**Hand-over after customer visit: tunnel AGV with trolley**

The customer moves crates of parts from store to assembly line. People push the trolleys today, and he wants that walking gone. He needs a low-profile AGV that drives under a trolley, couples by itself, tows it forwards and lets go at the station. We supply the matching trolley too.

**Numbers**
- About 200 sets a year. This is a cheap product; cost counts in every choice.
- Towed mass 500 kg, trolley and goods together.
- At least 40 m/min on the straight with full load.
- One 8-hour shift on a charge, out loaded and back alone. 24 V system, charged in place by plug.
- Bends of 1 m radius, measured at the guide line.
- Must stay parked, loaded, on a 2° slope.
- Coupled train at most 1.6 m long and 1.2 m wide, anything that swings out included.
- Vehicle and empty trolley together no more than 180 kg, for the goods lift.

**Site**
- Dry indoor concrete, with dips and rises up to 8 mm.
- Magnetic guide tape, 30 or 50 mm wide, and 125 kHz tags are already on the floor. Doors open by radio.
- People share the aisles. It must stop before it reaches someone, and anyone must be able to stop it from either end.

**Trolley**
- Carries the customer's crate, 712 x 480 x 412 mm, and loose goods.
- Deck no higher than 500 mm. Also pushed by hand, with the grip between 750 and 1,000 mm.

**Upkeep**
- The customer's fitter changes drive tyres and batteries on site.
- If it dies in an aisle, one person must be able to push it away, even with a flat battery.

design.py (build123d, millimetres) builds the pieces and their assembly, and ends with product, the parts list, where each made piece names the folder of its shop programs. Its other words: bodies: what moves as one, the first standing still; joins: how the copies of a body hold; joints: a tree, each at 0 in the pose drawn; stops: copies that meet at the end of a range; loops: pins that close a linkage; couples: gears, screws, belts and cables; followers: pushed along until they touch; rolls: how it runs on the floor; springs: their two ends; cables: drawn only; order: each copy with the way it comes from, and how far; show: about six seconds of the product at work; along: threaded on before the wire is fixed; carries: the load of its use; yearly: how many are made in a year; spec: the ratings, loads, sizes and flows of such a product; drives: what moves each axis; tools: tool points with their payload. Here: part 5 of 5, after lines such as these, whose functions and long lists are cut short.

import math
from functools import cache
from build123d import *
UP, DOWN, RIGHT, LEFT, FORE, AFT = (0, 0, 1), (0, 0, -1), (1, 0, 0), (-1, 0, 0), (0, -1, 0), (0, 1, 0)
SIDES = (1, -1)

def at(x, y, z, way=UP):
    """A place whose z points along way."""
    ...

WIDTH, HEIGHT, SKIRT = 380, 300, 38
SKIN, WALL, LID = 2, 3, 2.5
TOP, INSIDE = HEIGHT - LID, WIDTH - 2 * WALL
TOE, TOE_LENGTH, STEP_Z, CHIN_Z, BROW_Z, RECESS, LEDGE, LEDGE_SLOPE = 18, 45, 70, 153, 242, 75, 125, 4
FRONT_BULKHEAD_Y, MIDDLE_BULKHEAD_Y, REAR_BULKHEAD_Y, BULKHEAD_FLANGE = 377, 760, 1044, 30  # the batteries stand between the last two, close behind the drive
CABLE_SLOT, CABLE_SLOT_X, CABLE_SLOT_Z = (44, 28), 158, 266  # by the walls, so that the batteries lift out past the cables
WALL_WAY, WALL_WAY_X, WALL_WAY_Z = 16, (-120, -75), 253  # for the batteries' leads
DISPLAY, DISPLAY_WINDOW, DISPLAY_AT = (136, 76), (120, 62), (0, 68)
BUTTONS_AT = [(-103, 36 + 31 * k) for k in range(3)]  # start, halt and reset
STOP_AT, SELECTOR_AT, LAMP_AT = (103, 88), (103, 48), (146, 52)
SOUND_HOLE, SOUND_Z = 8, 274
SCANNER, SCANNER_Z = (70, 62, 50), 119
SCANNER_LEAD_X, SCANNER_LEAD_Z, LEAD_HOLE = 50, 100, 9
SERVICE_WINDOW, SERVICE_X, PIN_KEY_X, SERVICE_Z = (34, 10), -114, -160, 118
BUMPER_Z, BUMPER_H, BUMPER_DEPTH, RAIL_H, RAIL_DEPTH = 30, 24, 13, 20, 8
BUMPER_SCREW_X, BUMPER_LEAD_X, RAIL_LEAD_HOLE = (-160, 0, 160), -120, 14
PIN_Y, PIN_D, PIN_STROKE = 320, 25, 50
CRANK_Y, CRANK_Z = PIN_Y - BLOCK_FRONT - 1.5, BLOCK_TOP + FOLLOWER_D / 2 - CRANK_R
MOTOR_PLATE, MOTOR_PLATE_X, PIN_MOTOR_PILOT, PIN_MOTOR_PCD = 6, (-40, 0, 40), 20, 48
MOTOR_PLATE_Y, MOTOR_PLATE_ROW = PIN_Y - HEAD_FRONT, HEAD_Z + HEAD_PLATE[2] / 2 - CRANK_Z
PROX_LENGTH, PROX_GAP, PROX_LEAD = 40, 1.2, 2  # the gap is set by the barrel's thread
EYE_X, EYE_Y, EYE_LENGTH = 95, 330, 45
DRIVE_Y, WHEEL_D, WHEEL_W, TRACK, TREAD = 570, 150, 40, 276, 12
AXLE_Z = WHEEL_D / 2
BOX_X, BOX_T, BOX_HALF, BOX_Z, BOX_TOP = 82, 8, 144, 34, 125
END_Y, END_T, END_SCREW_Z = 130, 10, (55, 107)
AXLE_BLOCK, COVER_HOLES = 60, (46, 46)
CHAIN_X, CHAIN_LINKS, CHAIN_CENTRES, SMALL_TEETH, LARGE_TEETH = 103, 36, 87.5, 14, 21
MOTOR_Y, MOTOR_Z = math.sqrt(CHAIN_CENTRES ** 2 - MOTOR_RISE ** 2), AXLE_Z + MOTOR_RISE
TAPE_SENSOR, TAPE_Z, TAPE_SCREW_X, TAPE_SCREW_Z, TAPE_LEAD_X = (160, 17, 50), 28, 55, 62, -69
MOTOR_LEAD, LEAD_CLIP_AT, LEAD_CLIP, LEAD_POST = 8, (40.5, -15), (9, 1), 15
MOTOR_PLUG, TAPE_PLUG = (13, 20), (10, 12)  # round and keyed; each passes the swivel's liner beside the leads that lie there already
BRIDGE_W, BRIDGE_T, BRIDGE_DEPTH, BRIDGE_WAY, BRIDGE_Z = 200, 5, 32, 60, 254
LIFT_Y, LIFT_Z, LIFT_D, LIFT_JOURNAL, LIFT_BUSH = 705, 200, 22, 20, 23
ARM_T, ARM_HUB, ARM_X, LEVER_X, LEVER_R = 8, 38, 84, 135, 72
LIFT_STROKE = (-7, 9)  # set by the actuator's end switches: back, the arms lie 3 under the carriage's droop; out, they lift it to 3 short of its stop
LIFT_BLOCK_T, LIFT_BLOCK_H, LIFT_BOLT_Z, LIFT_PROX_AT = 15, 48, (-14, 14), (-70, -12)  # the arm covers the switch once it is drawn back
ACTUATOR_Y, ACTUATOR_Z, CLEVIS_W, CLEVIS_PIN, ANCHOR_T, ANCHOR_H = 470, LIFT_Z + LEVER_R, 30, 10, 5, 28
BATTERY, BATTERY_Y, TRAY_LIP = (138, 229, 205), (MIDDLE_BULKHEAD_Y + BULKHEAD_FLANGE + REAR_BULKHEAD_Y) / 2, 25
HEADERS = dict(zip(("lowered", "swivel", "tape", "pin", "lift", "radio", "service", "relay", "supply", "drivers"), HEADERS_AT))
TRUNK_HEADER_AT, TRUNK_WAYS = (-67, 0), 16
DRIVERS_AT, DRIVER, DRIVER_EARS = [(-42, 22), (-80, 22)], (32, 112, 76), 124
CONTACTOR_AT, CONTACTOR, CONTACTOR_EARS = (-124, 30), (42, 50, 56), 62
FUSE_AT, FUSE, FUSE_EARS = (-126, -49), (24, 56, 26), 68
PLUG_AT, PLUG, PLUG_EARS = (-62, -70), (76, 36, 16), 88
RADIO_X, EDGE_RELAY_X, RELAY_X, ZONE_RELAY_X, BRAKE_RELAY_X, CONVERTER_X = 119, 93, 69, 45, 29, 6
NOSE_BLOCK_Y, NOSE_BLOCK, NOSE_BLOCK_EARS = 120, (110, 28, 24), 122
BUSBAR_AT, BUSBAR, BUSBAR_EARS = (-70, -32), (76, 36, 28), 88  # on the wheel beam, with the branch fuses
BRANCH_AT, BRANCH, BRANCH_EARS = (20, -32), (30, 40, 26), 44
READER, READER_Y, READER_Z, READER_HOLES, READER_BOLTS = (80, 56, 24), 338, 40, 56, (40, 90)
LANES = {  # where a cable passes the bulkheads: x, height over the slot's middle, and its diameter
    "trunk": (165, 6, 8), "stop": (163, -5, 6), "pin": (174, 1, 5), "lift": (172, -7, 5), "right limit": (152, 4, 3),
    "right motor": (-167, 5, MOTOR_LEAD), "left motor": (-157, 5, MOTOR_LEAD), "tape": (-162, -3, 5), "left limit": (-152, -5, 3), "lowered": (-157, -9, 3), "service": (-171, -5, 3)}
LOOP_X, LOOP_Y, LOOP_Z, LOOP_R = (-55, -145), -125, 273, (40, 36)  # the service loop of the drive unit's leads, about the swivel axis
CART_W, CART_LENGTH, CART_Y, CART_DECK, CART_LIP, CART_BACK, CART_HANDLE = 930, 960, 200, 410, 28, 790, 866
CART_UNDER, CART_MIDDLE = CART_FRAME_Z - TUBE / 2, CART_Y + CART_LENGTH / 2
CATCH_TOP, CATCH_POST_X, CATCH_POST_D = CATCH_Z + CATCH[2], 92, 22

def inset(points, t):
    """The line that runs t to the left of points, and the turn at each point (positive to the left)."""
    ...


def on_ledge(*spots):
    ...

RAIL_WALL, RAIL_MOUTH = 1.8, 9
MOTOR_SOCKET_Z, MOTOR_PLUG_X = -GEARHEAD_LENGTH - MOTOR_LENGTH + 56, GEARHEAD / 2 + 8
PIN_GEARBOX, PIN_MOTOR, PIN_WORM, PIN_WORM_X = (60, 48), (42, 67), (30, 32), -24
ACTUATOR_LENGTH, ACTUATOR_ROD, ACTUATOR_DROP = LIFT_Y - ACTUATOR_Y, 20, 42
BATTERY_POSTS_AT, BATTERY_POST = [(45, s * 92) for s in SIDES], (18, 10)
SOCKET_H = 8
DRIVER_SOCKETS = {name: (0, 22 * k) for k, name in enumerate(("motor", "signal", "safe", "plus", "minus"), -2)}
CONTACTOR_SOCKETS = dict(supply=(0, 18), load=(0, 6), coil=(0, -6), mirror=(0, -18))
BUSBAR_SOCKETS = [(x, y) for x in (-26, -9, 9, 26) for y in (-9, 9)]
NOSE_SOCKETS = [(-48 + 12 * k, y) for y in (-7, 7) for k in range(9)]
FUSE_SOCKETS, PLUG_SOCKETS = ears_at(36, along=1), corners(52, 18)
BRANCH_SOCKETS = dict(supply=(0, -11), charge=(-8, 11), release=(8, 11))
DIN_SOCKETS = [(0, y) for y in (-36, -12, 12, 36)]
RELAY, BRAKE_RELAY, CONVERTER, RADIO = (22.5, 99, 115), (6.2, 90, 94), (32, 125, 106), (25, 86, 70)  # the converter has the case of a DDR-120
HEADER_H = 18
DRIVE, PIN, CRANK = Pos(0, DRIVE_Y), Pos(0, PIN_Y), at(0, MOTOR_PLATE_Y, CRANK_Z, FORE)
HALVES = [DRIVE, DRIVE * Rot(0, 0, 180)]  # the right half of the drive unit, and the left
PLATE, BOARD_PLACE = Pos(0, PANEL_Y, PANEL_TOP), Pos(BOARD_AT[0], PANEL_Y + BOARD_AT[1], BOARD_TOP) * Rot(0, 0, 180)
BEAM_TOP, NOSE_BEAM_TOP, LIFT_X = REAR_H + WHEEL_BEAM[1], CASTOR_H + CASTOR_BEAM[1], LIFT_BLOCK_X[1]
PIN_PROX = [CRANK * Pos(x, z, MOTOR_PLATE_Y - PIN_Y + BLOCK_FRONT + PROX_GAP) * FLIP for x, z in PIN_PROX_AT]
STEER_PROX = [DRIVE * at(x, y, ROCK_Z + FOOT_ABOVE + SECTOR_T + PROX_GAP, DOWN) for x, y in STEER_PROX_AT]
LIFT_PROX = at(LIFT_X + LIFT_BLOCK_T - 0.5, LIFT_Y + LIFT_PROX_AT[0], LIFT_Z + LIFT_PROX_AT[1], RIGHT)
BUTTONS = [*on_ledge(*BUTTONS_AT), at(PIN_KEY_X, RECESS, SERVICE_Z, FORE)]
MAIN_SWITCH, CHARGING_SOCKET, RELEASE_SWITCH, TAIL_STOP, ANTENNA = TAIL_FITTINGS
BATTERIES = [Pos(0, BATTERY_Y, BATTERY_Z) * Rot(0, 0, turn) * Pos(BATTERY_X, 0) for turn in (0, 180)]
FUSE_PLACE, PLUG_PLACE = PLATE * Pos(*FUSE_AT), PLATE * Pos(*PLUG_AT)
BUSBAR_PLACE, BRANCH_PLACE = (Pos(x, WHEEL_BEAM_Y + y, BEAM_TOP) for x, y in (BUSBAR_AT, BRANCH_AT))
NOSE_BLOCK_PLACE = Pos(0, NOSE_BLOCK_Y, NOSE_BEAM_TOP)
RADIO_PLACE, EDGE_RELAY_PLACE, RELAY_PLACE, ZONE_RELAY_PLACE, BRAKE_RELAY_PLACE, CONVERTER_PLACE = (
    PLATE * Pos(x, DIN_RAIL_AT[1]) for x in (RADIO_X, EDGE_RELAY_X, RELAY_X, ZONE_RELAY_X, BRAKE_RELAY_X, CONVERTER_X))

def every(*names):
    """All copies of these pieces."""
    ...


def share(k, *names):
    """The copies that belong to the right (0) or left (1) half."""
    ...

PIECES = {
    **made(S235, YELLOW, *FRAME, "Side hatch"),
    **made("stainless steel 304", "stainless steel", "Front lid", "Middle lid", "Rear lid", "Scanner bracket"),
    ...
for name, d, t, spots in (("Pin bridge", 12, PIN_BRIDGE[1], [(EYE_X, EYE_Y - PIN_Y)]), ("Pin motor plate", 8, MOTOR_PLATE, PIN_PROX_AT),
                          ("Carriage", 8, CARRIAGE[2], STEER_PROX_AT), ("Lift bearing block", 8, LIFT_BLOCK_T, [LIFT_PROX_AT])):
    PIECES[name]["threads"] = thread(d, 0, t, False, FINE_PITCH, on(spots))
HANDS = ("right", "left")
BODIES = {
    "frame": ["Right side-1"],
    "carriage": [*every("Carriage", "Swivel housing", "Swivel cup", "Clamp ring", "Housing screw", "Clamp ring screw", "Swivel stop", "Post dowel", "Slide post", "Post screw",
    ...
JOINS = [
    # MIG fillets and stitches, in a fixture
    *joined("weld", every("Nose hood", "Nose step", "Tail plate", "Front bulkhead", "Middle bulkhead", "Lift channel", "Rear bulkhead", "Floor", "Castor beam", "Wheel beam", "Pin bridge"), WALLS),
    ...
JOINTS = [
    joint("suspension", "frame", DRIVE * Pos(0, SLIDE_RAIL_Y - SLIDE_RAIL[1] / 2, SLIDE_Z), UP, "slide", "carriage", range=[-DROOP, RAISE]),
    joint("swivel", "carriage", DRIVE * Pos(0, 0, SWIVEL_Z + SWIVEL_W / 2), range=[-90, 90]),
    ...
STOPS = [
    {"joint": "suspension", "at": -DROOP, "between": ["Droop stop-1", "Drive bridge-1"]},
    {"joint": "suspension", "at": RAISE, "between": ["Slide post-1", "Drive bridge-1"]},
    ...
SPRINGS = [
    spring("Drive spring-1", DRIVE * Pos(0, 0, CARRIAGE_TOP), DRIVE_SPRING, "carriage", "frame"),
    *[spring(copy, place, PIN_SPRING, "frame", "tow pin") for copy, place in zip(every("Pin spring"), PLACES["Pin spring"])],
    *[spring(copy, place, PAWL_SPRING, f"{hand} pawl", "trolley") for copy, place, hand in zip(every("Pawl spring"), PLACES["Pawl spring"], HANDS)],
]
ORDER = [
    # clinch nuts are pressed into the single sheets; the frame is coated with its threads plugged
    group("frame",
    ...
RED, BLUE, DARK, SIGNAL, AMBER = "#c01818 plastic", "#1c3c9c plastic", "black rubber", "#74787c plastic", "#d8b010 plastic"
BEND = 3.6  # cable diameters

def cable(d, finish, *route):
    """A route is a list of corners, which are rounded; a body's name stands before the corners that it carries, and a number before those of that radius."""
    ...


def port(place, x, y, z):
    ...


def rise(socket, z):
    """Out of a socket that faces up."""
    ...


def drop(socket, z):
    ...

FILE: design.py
def jumper(d, finish, start, end, z):
    return cable(d, finish, *rise(start, z), *drop(end, z))


def tail(place, behind, lead, x=0):
    """Into the back of a panel fitting or sensor."""
    return [port(place, x, 0, -behind - lead), port(place, x, 0, -behind)]


def driver(k, name, y=0):
    return port(PLATE * Pos(*DRIVERS_AT[k]) * Pos(0, y), *DRIVER_SOCKETS[name], DRIVER[2] + SOCKET_H)


def contactor(name, x=0):
    return port(PLATE * Pos(*CONTACTOR_AT) * Pos(x, 0), *CONTACTOR_SOCKETS[name], CONTACTOR[2] + SOCKET_H)


def din(place, size, k, x=0):
    return port(place * Pos(x, 0), *DIN_SOCKETS[k], size[2] + SOCKET_H)


def branch(name):
    return port(BRANCH_PLACE, *BRANCH_SOCKETS[name], BRANCH[2] + SOCKET_H)


def header(name, x=0):
    return port(Pos(x, 0) * BOARD_PLACE, *HEADERS[name], HEADER_H)


POSTS = [[port(battery, x, y, BATTERY[2] + BATTERY_POST[1] / 2) for x, y in BATTERY_POSTS_AT] for battery in BATTERIES]  # minus, plus
PLUG_MINUS_OUT, PLUG_MINUS_IN, PLUG_PLUS_OUT, PLUG_PLUS_IN = (port(PLUG_PLACE, x, y, PLUG[2] + SOCKET_H) for x, y in PLUG_SOCKETS)
FUSE_IN, FUSE_OUT = (port(FUSE_PLACE, x, y, FUSE[2] + SOCKET_H) for x, y in FUSE_SOCKETS)
BUS_MINUS, BUS_PLUS = ([port(BUSBAR_PLACE, x, y, BUSBAR[2] + SOCKET_H) for x, y in sockets] for sockets in (BUSBAR_SOCKETS[4:], BUSBAR_SOCKETS[:4]))
NOSE_FRONT, NOSE_REAR = ([port(NOSE_BLOCK_PLACE, x, y, NOSE_BLOCK[2] + SOCKET_H) for x, y in row] for row in (NOSE_SOCKETS[:9], NOSE_SOCKETS[9:]))
SLOT_FRONT, SLOT_MIDDLE, SLOT_BACK = FRONT_BULKHEAD_Y - 25, MIDDLE_BULKHEAD_Y - 18, REAR_BULKHEAD_Y + 45
FOOT_LANE, ARCH_Z, BORE_X, BORE_TAPE = AXLE_Z + AXLE_BLOCK / 2 + LEAD_POST + LEAD_CLIP[1] + MOTOR_LEAD / 2, TOP - 8, 4.4, 7
LUG = Vector(BATTERY_POST[0] / 2, 0)


def lane(name, y):
    x, z, _ = LANES[name]
    return x, y, CABLE_SLOT_Z + z


def in_lane(name, finish, *route):
    return cable(LANES[name][2], finish, *route)


def from_board(name, socket, y, z):
    """Out of its plug and over to its lane, which it follows along the wall, past the batteries."""
    return [*rise(socket, z), (LANES[name][0], y, z), lane(name, SLOT_BACK)]


def service_loop(name, beside, under=0, inside=0):
    """From the middle bulkhead's insert forward along the left wall, round on the bridge, and down through its bush into the swivel."""
    (near, far), z = LOOP_X, LOOP_Z - under
    middle = [(-inside / math.sqrt(2), -inside / math.sqrt(2)), (near, near), (near, LOOP_Y), (far, LOOP_Y), (LANES["tape"][0], SLOT_MIDDLE - DRIVE_Y)]
    top, *bends, _ = (port(DRIVE, x, y, z) for x, y in inset(middle, beside)[0])
    return [lane(name, SLOT_MIDDLE), LOOP_R[0], *bends[::-1], "carriage", LOOP_R[1] - under, top, BEND * LANES[name][2]]


def motor_lead(k):
    """Power, Hall sensors and brake, threaded from above with its round plug first."""
    half, name, plug_z = HALVES[k], f"{HANDS[k]} motor", MOTOR_Z + MOTOR_PLUG_X
    socket, z = driver(1 - k, "motor"), lane(name, 0)[2]
    return in_lane(name, DARK, *rise(socket, z), lane(name, socket.Y - 30 * k), *service_loop(name, SIDES[k] * BORE_X), "swivel", port(half, BORE_X, 0, FOOT_LANE),
                   "drive box", port(half, BOX_X - 9, 0, FOOT_LANE), port(half, BOX_X - 9, -MOTOR_Y, plug_z), port(half, BOX_X + MOTOR_SOCKET_Z + MOTOR_PLUG[1], -MOTOR_Y, plug_z))


def steer_lead(k):
    """A bow of slack over the bridge takes up the suspension's travel."""
    (x, y, _), name = STEER_PROX[k].position, f"{HANDS[k]} limit"
    return in_lane(name, SIGNAL, *from_board(name, header("swivel", 3 * SIDES[k]), *((1140, 270), (1200, 261))[k]), lane(name, SLOT_MIDDLE), (x, SLOT_MIDDLE - 5, ARCH_Z - 10), (x, LIFT_Y - 25, ARCH_Z),
                   "carriage", (x, y, CABLE_SLOT_Z + 4), port(STEER_PROX[k], 0, 0, -PROX_LENGTH))


def to_ledge(d, socket, z, spot_on_ledge, behind, finish=SIGNAL):
    return cable(d, finish, *rise(socket, z), *tail(on_ledge(spot_on_ledge)[0], behind, 4.5 * d))


def from_tail(d, finish, fitting, behind, lead, socket, z):
    return cable(d, finish, *tail(fitting, behind, lead)[::-1], *drop(socket, z))


# Rails
#   24 V traction: two 12 V 55 Ah blocks in series, battery plug, 40 A fuse, main switch, power block; 10 mm2.
#   24 V branches, between fuse and main switch: 15 A fuse to the charging socket, 4 mm2; 2 A fuse to the release switch.
#   24 V drives, 40 A peak: power block, contactor, the two 20 A drivers, which limit their inrush; 4 mm2 to each. One hybrid cable to each motor (20 A peak), its Hall sensors and brake.
#   24 V logic, 5 A: converter, fed by 4 mm2, its minus tied to the battery's; it feeds the four relays, both brakes (0.2 A each) and the control board,
#   which makes 3.3 V and passes 24 V on to sensors, display and radio.
#   A shift: 1056 Wh at 80% discharge. Standing load 41 W; at full speed 107 to 143 W more with the rated load and 23 to 31 W alone. Out loaded and back alone without a pause, that is 8.2 to 10 h.
# Control board
#   CAN: both drivers and the tape sensor. RS-485, in the trunk: display and tag reader. RS-232: radio and service socket.
#   A TVS array clamps RS-485 at the trunk's plug, and CAN at each of its two plugs. The board terminates and biases RS-485.
#   H-bridges, 3.6 A: pin motor (1.5 A, 3 A stalled) and lift actuator (1.3 A, 3 A stalled). Low-side outputs: lamp, sounder, the brake relay's coil, and two that choose the scanner's field.
#   Inputs: start, halt and pin buttons, selector, scanner's far zone, pin up, pin down and trolley sensor by the trunk; two swivel limits (on while within range), drive lowered and both safety relays' states by their own leads.
#   Fields: 1030 wide for towing, which is the one with both outputs off; 480 wide for running alone; 420 wide and short for creeping under a trolley, chosen at the station's tag.
#   Between a bend's tags the drivers are held to their rated 10 A, which is 290 N of pull or braking.
# Stop circuit
#   The stop cable brings the nose's stop button, reset button, safety edge and both near zone outputs to the safety relay's plug, from which links take the last two on to their own relays.
#   Edge relay: watches the edge's 8k2, and opens both its contacts when the edge is pressed or its lead is broken.
#   Safety relay, latching: both stop buttons, edge relay and release switch lie in series in both its channels. The charging socket's pilot breaks its supply, so both channels drop and it resets afterwards.
#   Contact 1 holds the contactor, whose mirror contact lies in the reset loop; contact 2 feeds the board's H-bridges. The reset button is on the ledge, above the scanned plane.
#   Zone relay, which closes again when the way is clear: one of the scanner's two near zone outputs in each channel, and nothing else. Its instant contacts, in series, hold the drivers' quick-stop inputs and the board's RUN.
#   Lines A and B, safe torque off of both drivers: each runs through a delayed contact of the zone relay, then through contact 3 or 4 of the safety relay.
#   Brake relay: its coil hangs on line A and is pulled low by the board's ENABLE; its contact feeds both brake coils from line B, by way of the release switch. Their cores only pass through the drivers' terminals.
# Stops, with the rated load and from full speed
#   Halt: the board ramps down and drops ENABLE at standstill. Neither safety relay sees it.
#   Near zone, 900 long: the drivers ramp down by themselves at 0.65 m/s2, steering on, in 1.2 s and 470; after 1.5 s the torque goes and the brakes set, whatever board and drivers do.
#   Stop button, edge or key: torque off and brakes at once. They give 12 to 15 N m at a wheel, whose tyre grips 18.8, so it rolls to rest in 400 to 470; on 2 degrees they hold 320 N against 220.
# Freeing it by hand
#   The key switch on the tail opens the safety relay's channels and changes the brakes over to the 2 A branch; the train is then pushed. With a flat battery the drive is wound up through the right side.
# Leads of the drive unit
#   They are rated for torsion of 180 degrees a metre and lie free from the middle bulkhead's insert to the drive box, 670 long, in a loop that takes up both swivel and suspension: 135 degrees a metre at the stops.
# A cable with several cores is drawn as one, to one point of its plug
CABLES = [
    # batteries and tail
    cable(7, DARK, POSTS[0][1] - LUG, POSTS[1][0] + LUG),
    cable(7, RED, POSTS[1][1] + (0, LUG.X), (WALL_WAY_X[0], REAR_BULKHEAD_Y + 32, WALL_WAY_Z), *drop(PLUG_PLUS_IN, 190)),
    cable(7, BLUE, POSTS[0][0] - LUG, (WALL_WAY_X[1], POSTS[0][0].Y, WALL_WAY_Z), (WALL_WAY_X[1], REAR_BULKHEAD_Y + 32, WALL_WAY_Z), *drop(PLUG_MINUS_IN, 190)),
    jumper(7, RED, PLUG_PLUS_OUT + (4, 0), FUSE_IN, 165),
    cable(7, RED, *rise(FUSE_OUT + (3, 0), 200), (-168, 1150, 205), (-168, 1270, 215), *tail(MAIN_SWITCH, 45, 25, -5)),
    from_tail(7, RED, MAIN_SWITCH * Pos(5, 0), 45, 24, BUS_PLUS[1], 200),
    cable(7, BLUE, *rise(PLUG_MINUS_OUT, 165), (-19, 1150, 195), (-19, 1260, 205), *drop(BUS_MINUS[2], 205)),
    cable(4, RED, *rise(FUSE_OUT - (4, 0), 158), (-160, 1130, 170), (-160, 1280, 185), *drop(branch("supply"), 188)),
    from_tail(4, RED, CHARGING_SOCKET * Pos(4, 0), 26, 20, branch("charge"), 190),
    from_tail(4, BLUE, CHARGING_SOCKET * Pos(-4, 0), 26, 20, BUS_MINUS[1], 195),
    from_tail(3, RED, RELEASE_SWITCH * Pos(-6, 0), 36, 16, branch("release"), 195),
    cable(3, AMBER, *tail(CHARGING_SOCKET * Pos(0, -6), 26, 20)[::-1], (20, 1280, 250), *drop(din(RELAY_PLACE, RELAY, 3, -6), 250)),  # pilot
    cable(4, AMBER, *tail(TAIL_STOP, 40, 25)[::-1], *tail(RELEASE_SWITCH * Pos(0, -6), 36, 29)),  # both channels, on to the key switch and back
    cable(4, AMBER, *tail(TAIL_STOP * Pos(0, 6), 40, 45)[::-1], (RELAY_X, 1240, 250), *drop(din(RELAY_PLACE, RELAY, 3), 250)),  # both channels, out and back
    from_tail(3, AMBER, RELEASE_SWITCH * Pos(0, 6), 36, 24, din(BRAKE_RELAY_PLACE, BRAKE_RELAY, 2), 230),  # brakes
    cable(3, AMBER, *tail(RELEASE_SWITCH * Pos(6, 0), 36, 60)[::-1], (-60, 1275, 222), *drop(driver(1, "safe", 5), 232)),  # brakes, from the changeover
    cable(3, DARK, *tail(ANTENNA, 18, 30)[::-1], (150, 1230, 225), *drop(din(RADIO_PLACE, RADIO, 2), 225)),
    # electrical plate
    jumper(6, RED, BUS_PLUS[0], contactor("supply"), 205),
    jumper(4, RED, contactor("load", -7), driver(0, "plus"), 222),
    jumper(4, RED, contactor("load", 7), driver(1, "plus"), 206),
    jumper(4, BLUE, driver(0, "minus"), BUS_MINUS[0] + (3, 0), 206),
    jumper(4, BLUE, driver(1, "minus"), BUS_MINUS[0] - (3, 0), 206),
    jumper(4, RED, BUS_PLUS[3], din(CONVERTER_PLACE, CONVERTER, 3, -7), 240),
    jumper(4, BLUE, BUS_MINUS[3], din(CONVERTER_PLACE, CONVERTER, 3, 7), 234),
    jumper(4, DARK, din(CONVERTER_PLACE, CONVERTER, 2, 8), header("supply"), 238),
    jumper(4, DARK, din(CONVERTER_PLACE, CONVERTER, 0), din(RELAY_PLACE, RELAY, 0, -6), 263),
    jumper(5, AMBER, din(RELAY_PLACE, RELAY, 1, 5), din(EDGE_RELAY_PLACE, RELAY, 3), 246),
    jumper(5, AMBER, din(RELAY_PLACE, RELAY, 1, -2), din(ZONE_RELAY_PLACE, RELAY, 0, -6), 254),  # both near zone outputs, and lines A and B back
    jumper(3, AMBER, din(RELAY_PLACE, RELAY, 1, -7), din(BRAKE_RELAY_PLACE, BRAKE_RELAY, 1), 239),  # lines A and B
    jumper(4, AMBER, din(RELAY_PLACE, RELAY, 2, -6), driver(0, "safe", 4), 246),  # lines A and B
    jumper(4, AMBER, din(RELAY_PLACE, RELAY, 2), contactor("coil"), 255),
    jumper(3, AMBER, din(RELAY_PLACE, RELAY, 2, 6), contactor("mirror"), 260),
    jumper(3, AMBER, din(ZONE_RELAY_PLACE, RELAY, 2, -5), driver(0, "signal"), 250),  # quick stop
    jumper(4, AMBER, driver(0, "safe", -4), driver(1, "safe", -4), 204),
    jumper(3, AMBER, din(ZONE_RELAY_PLACE, RELAY, 3), header("relay"), 240),  # RUN
    jumper(3, AMBER, din(BRAKE_RELAY_PLACE, BRAKE_RELAY, 3), header("relay", -5), 224),  # ENABLE
    jumper(4, AMBER, din(RELAY_PLACE, RELAY, 3, 6), header("relay", 5), 244),  # the H-bridges' supply
    jumper(3, SIGNAL, din(RADIO_PLACE, RADIO, 3), header("radio"), 196),
    jumper(4, SIGNAL, header("drivers"), driver(0, "signal", 5), 212),
    jumper(4, SIGNAL, driver(0, "signal", -5), driver(1, "signal"), 204),
    # drive unit and lift
    motor_lead(0),
    motor_lead(1),
    in_lane("tape", SIGNAL, *from_board("tape", header("tape"), 1215, 263), *service_loop("tape", 0, MOTOR_LEAD, BORE_TAPE), "swivel", port(DRIVE, 0, -BORE_TAPE, FOOT_LANE - 10),
            "drive box", port(DRIVE, TAPE_LEAD_X, -BORE_TAPE, FOOT_LANE - 10), port(DRIVE, TAPE_LEAD_X, -60, FOOT_LANE),
            *drop(port(DRIVE, TAPE_LEAD_X, -END_Y - END_T - TAPE_SENSOR[1] / 2, TAPE_Z + TAPE_SENSOR[2] + TAPE_PLUG[1]), BOX_TOP + 12)),
    steer_lead(0),
    steer_lead(1),
    in_lane("lift", DARK, *from_board("lift", header("lift"), 1200, 278), lane("lift", SLOT_MIDDLE), (INSIDE / 2 - 10, LIFT_Y - 25, ACTUATOR_Z - ACTUATOR_DROP),
            "actuator", *tail(at(LEVER_X, ACTUATOR_Y + 140, ACTUATOR_Z - ACTUATOR_DROP, LEFT), 20, 22)),
    in_lane("lowered", SIGNAL, *from_board("lowered", header("lowered"), 1190, 257), lane("lowered", SLOT_MIDDLE), (LIFT_X - 57, LIFT_Y + LIFT_PROX_AT[0], BRIDGE_Z - 20), *tail(LIFT_PROX, PROX_LENGTH, 20)),
    # along the walls to the nose
    in_lane("trunk", SIGNAL, *from_board("trunk", port(BOARD_PLACE, *TRUNK_HEADER_AT, HEADER_H), 1160, 272), lane("trunk", SLOT_FRONT), (150, NOSE_BLOCK_Y + 60, 225), *drop(NOSE_REAR[2], 225)),
    in_lane("stop", AMBER, *rise(din(RELAY_PLACE, RELAY, 0, 4), lane("stop", 0)[2]), lane("stop", SLOT_BACK), lane("stop", SLOT_FRONT), (145, NOSE_BLOCK_Y + 50, 205), *drop(NOSE_REAR[3], 205)),
    in_lane("service", SIGNAL, *from_board("service", header("service"), 1240, 270), lane("service", SLOT_FRONT), (SERVICE_X, PIN_Y - 120, 170), *tail(at(SERVICE_X, RECESS, SERVICE_Z, FORE), 20, 25)),
    in_lane("pin", DARK, *from_board("pin", header("pin"), 1230, 289), lane("pin", SLOT_FRONT),
            *[(x, MOTOR_PLATE_Y - MOTOR_PLATE - PIN_GEARBOX[1] / 2, CRANK_Z - 85) for x in (150, PIN_WORM_X + PIN_MOTOR[0] / 2)]),
    # from the nose block
    *[to_ledge(3, NOSE_FRONT[2 - k], 180 - 8 * k, button, 28, finish) for k, (button, finish) in enumerate(zip(BUTTONS_AT, (SIGNAL, SIGNAL, AMBER)))],
    to_ledge(5, NOSE_FRONT[4], 170, DISPLAY_AT, 28),
    to_ledge(3, NOSE_FRONT[5], 180, SELECTOR_AT, 36),
    to_ledge(3, NOSE_FRONT[6], 168, LAMP_AT, 24),
    to_ledge(4, NOSE_FRONT[7], 166, STOP_AT, 40, AMBER),
    cable(4, DARK, *rise(NOSE_FRONT[8], 160), (80, RECESS + 16, 160), (SCANNER_LEAD_X + 20, RECESS + 16, 125), (SCANNER_LEAD_X, RECESS + 16, SCANNER_LEAD_Z), (SCANNER_LEAD_X, RECESS - 22, SCANNER_LEAD_Z), (SCANNER[0] / 2, RECESS - 22, SCANNER_LEAD_Z)),
    cable(3, AMBER, *rise(NOSE_FRONT[3], 156), (-70, RECESS + 12, 152), (-70, RECESS + 12, BUMPER_Z + 20), (BUMPER_LEAD_X, 30, BUMPER_Z), (BUMPER_LEAD_X, RAIL_WALL + 1.8 - RAIL_DEPTH, BUMPER_Z)),
    cable(3, SIGNAL, *rise(NOSE_REAR[0], 155), (PIN_KEY_X + 20, NOSE_BLOCK_Y + 20, 155), *tail(BUTTONS[3], 28, 25)),
    cable(3, SIGNAL, *rise(NOSE_REAR[1], 205), (-40, LEDGE + 45, 255), *tail(at(0, LEDGE + SKIN, SOUND_Z, FORE), 20, 20)),
    *[cable(3, SIGNAL, *rise(NOSE_REAR[5 + k], 186 - 24 * k), (prox.position.X, NOSE_BLOCK_Y + 60, 186 - 24 * k), *tail(prox, PROX_LENGTH, 20)) for k, prox in enumerate(PIN_PROX)],
    cable(3, SIGNAL, *rise(NOSE_REAR[7], 172), (EYE_X, NOSE_BLOCK_Y + 80, 172), *tail(Pos(EYE_X, EYE_Y, HEIGHT - 1), EYE_LENGTH, 60)),
    cable(4, SIGNAL, *rise(NOSE_REAR[8], 162), (80, NOSE_BLOCK_Y + 80, 140), (80, READER_Y, 140), *tail(at(0, READER_Y, READER_Z + READER[2] / 2, LEFT), READER[0] / 2, 40)),
]

RATIO = 20 * LARGE_TEETH / SMALL_TEETH
PAYLOAD, CRATE_LOAD = 440, 50

product = {
    "name": "Low-profile tunnel towing AGV with its trolley",
    "yearly": 200,
    "pieces": PIECES,
    "bodies": BODIES,
    "joins": JOINS,
    "joints": JOINTS,
    "stops": STOPS,
    "loops": [{"between": ["actuator rod", "lift shaft"], "at": [LEVER_X, LIFT_Y, ACTUATOR_Z], "axis": list(RIGHT)}],
    "couples": [{"follows": f"{hand} motor", "drive": f"{hand} wheel", "between": share(k, "Motor sprocket", "Wheel sprocket"), "belt": f"Chain-{k + 1}"} for k, hand in enumerate(HANDS)],
    "followers": [
        {"joint": "tow pin", "between": ["Pin block-1", "Cam follower-1"], "toward": 1},
        {"joint": "suspension", "between": ["Lift roller-1", "Lift arm-1"], "toward": -1},
    ],
    "springs": SPRINGS,
    "rolls": {"along": list(FORE), "wheels": [
        *[[f"{hand} {wheel}", f"{piece}-{k + 1}"] for wheel, piece in (("wheel", "Drive tyre"), ("castor wheel", "Front castor wheel"), ("rear wheel", "Rear wheel")) for k, hand in enumerate(HANDS)],
        *[[copy.lower().replace("-", " "), copy] for copy in every("Trolley wheel")]]},
    # 0.48 N m at 3000 rpm, 30:1 at 80%: 11 N m and 100 rpm, which is 47 m/min and 290 N of pull from the two wheels
    "drives": [
        *[{"joint": f"{hand} wheel", "by": share(k, "Gearhead", "Gearhead shaft"), "rated": 11, "peak": 22, "speed": 3000 * 6 / RATIO, "brake": True} for k, hand in enumerate(HANDS)],
        {"joint": "pin crank", "by": every("Pin motor", "Pin motor shaft"), "rated": 4, "peak": 8, "speed": 120, "brake": True},  # it has no brake, but a worm that locks itself
        {"joint": "lift", "by": every("Actuator", "Actuator rod"), "rated": 2500, "peak": 3000, "speed": 5, "brake": True},  # it has no brake, but a screw that locks itself
    ],
    "cables": CABLES,
    "order": ORDER,
    "tools": [{"on": "Tow pin-1", "at": [0, PIN_Y, CATCH_TOP], "payload_kg": 0},  # the pin pulls, and lifts nothing
              {"on": "Trolley deck-1", "at": [0, CART_MIDDLE, CART_DECK], "payload_kg": PAYLOAD}],
    "carries": [{"on": ["Crate-1"], "newtons": 10 * CRATE_LOAD}, {"on": ["Trolley deck-1"], "newtons": 10 * (PAYLOAD - CRATE_LOAD)}],  # the rest is spread over the deck
    "show": [
        {"move": {"roll": 500}, "seconds": 1.2},
        {"move": {"swivel": 45}, "seconds": 0.5},
        {"move": {"swivel": -45}, "seconds": 0.7},
        {"move": {"swivel": 0}, "seconds": 0.4},
        {"move": {"pin crank": 180}, "seconds": 0.9},
        {"move": {"roll": 1300, "trolley": 800}, "seconds": 1.5},
        {"move": {"pin crank": 360}, "seconds": 0.9},
        {"move": {"lift": LIFT_STROKE[1]}, "seconds": 1},
    ],
    "spec": {
        "grams": 180000,
        "volts": 24, "run_hours": 8,
        "loads": [{"on": "Tow pin-1", "newtons": 500, "way": list(AFT), "at": [0, PIN_Y, CATCH_TOP]}],  # about what the tyres grip; starting 500 kg takes 324
        "work": [{"drive": "pin crank", "by": "motor", "out": "tow pin", "travel": PIN_STROKE, "rated": 4000}],
    },
}
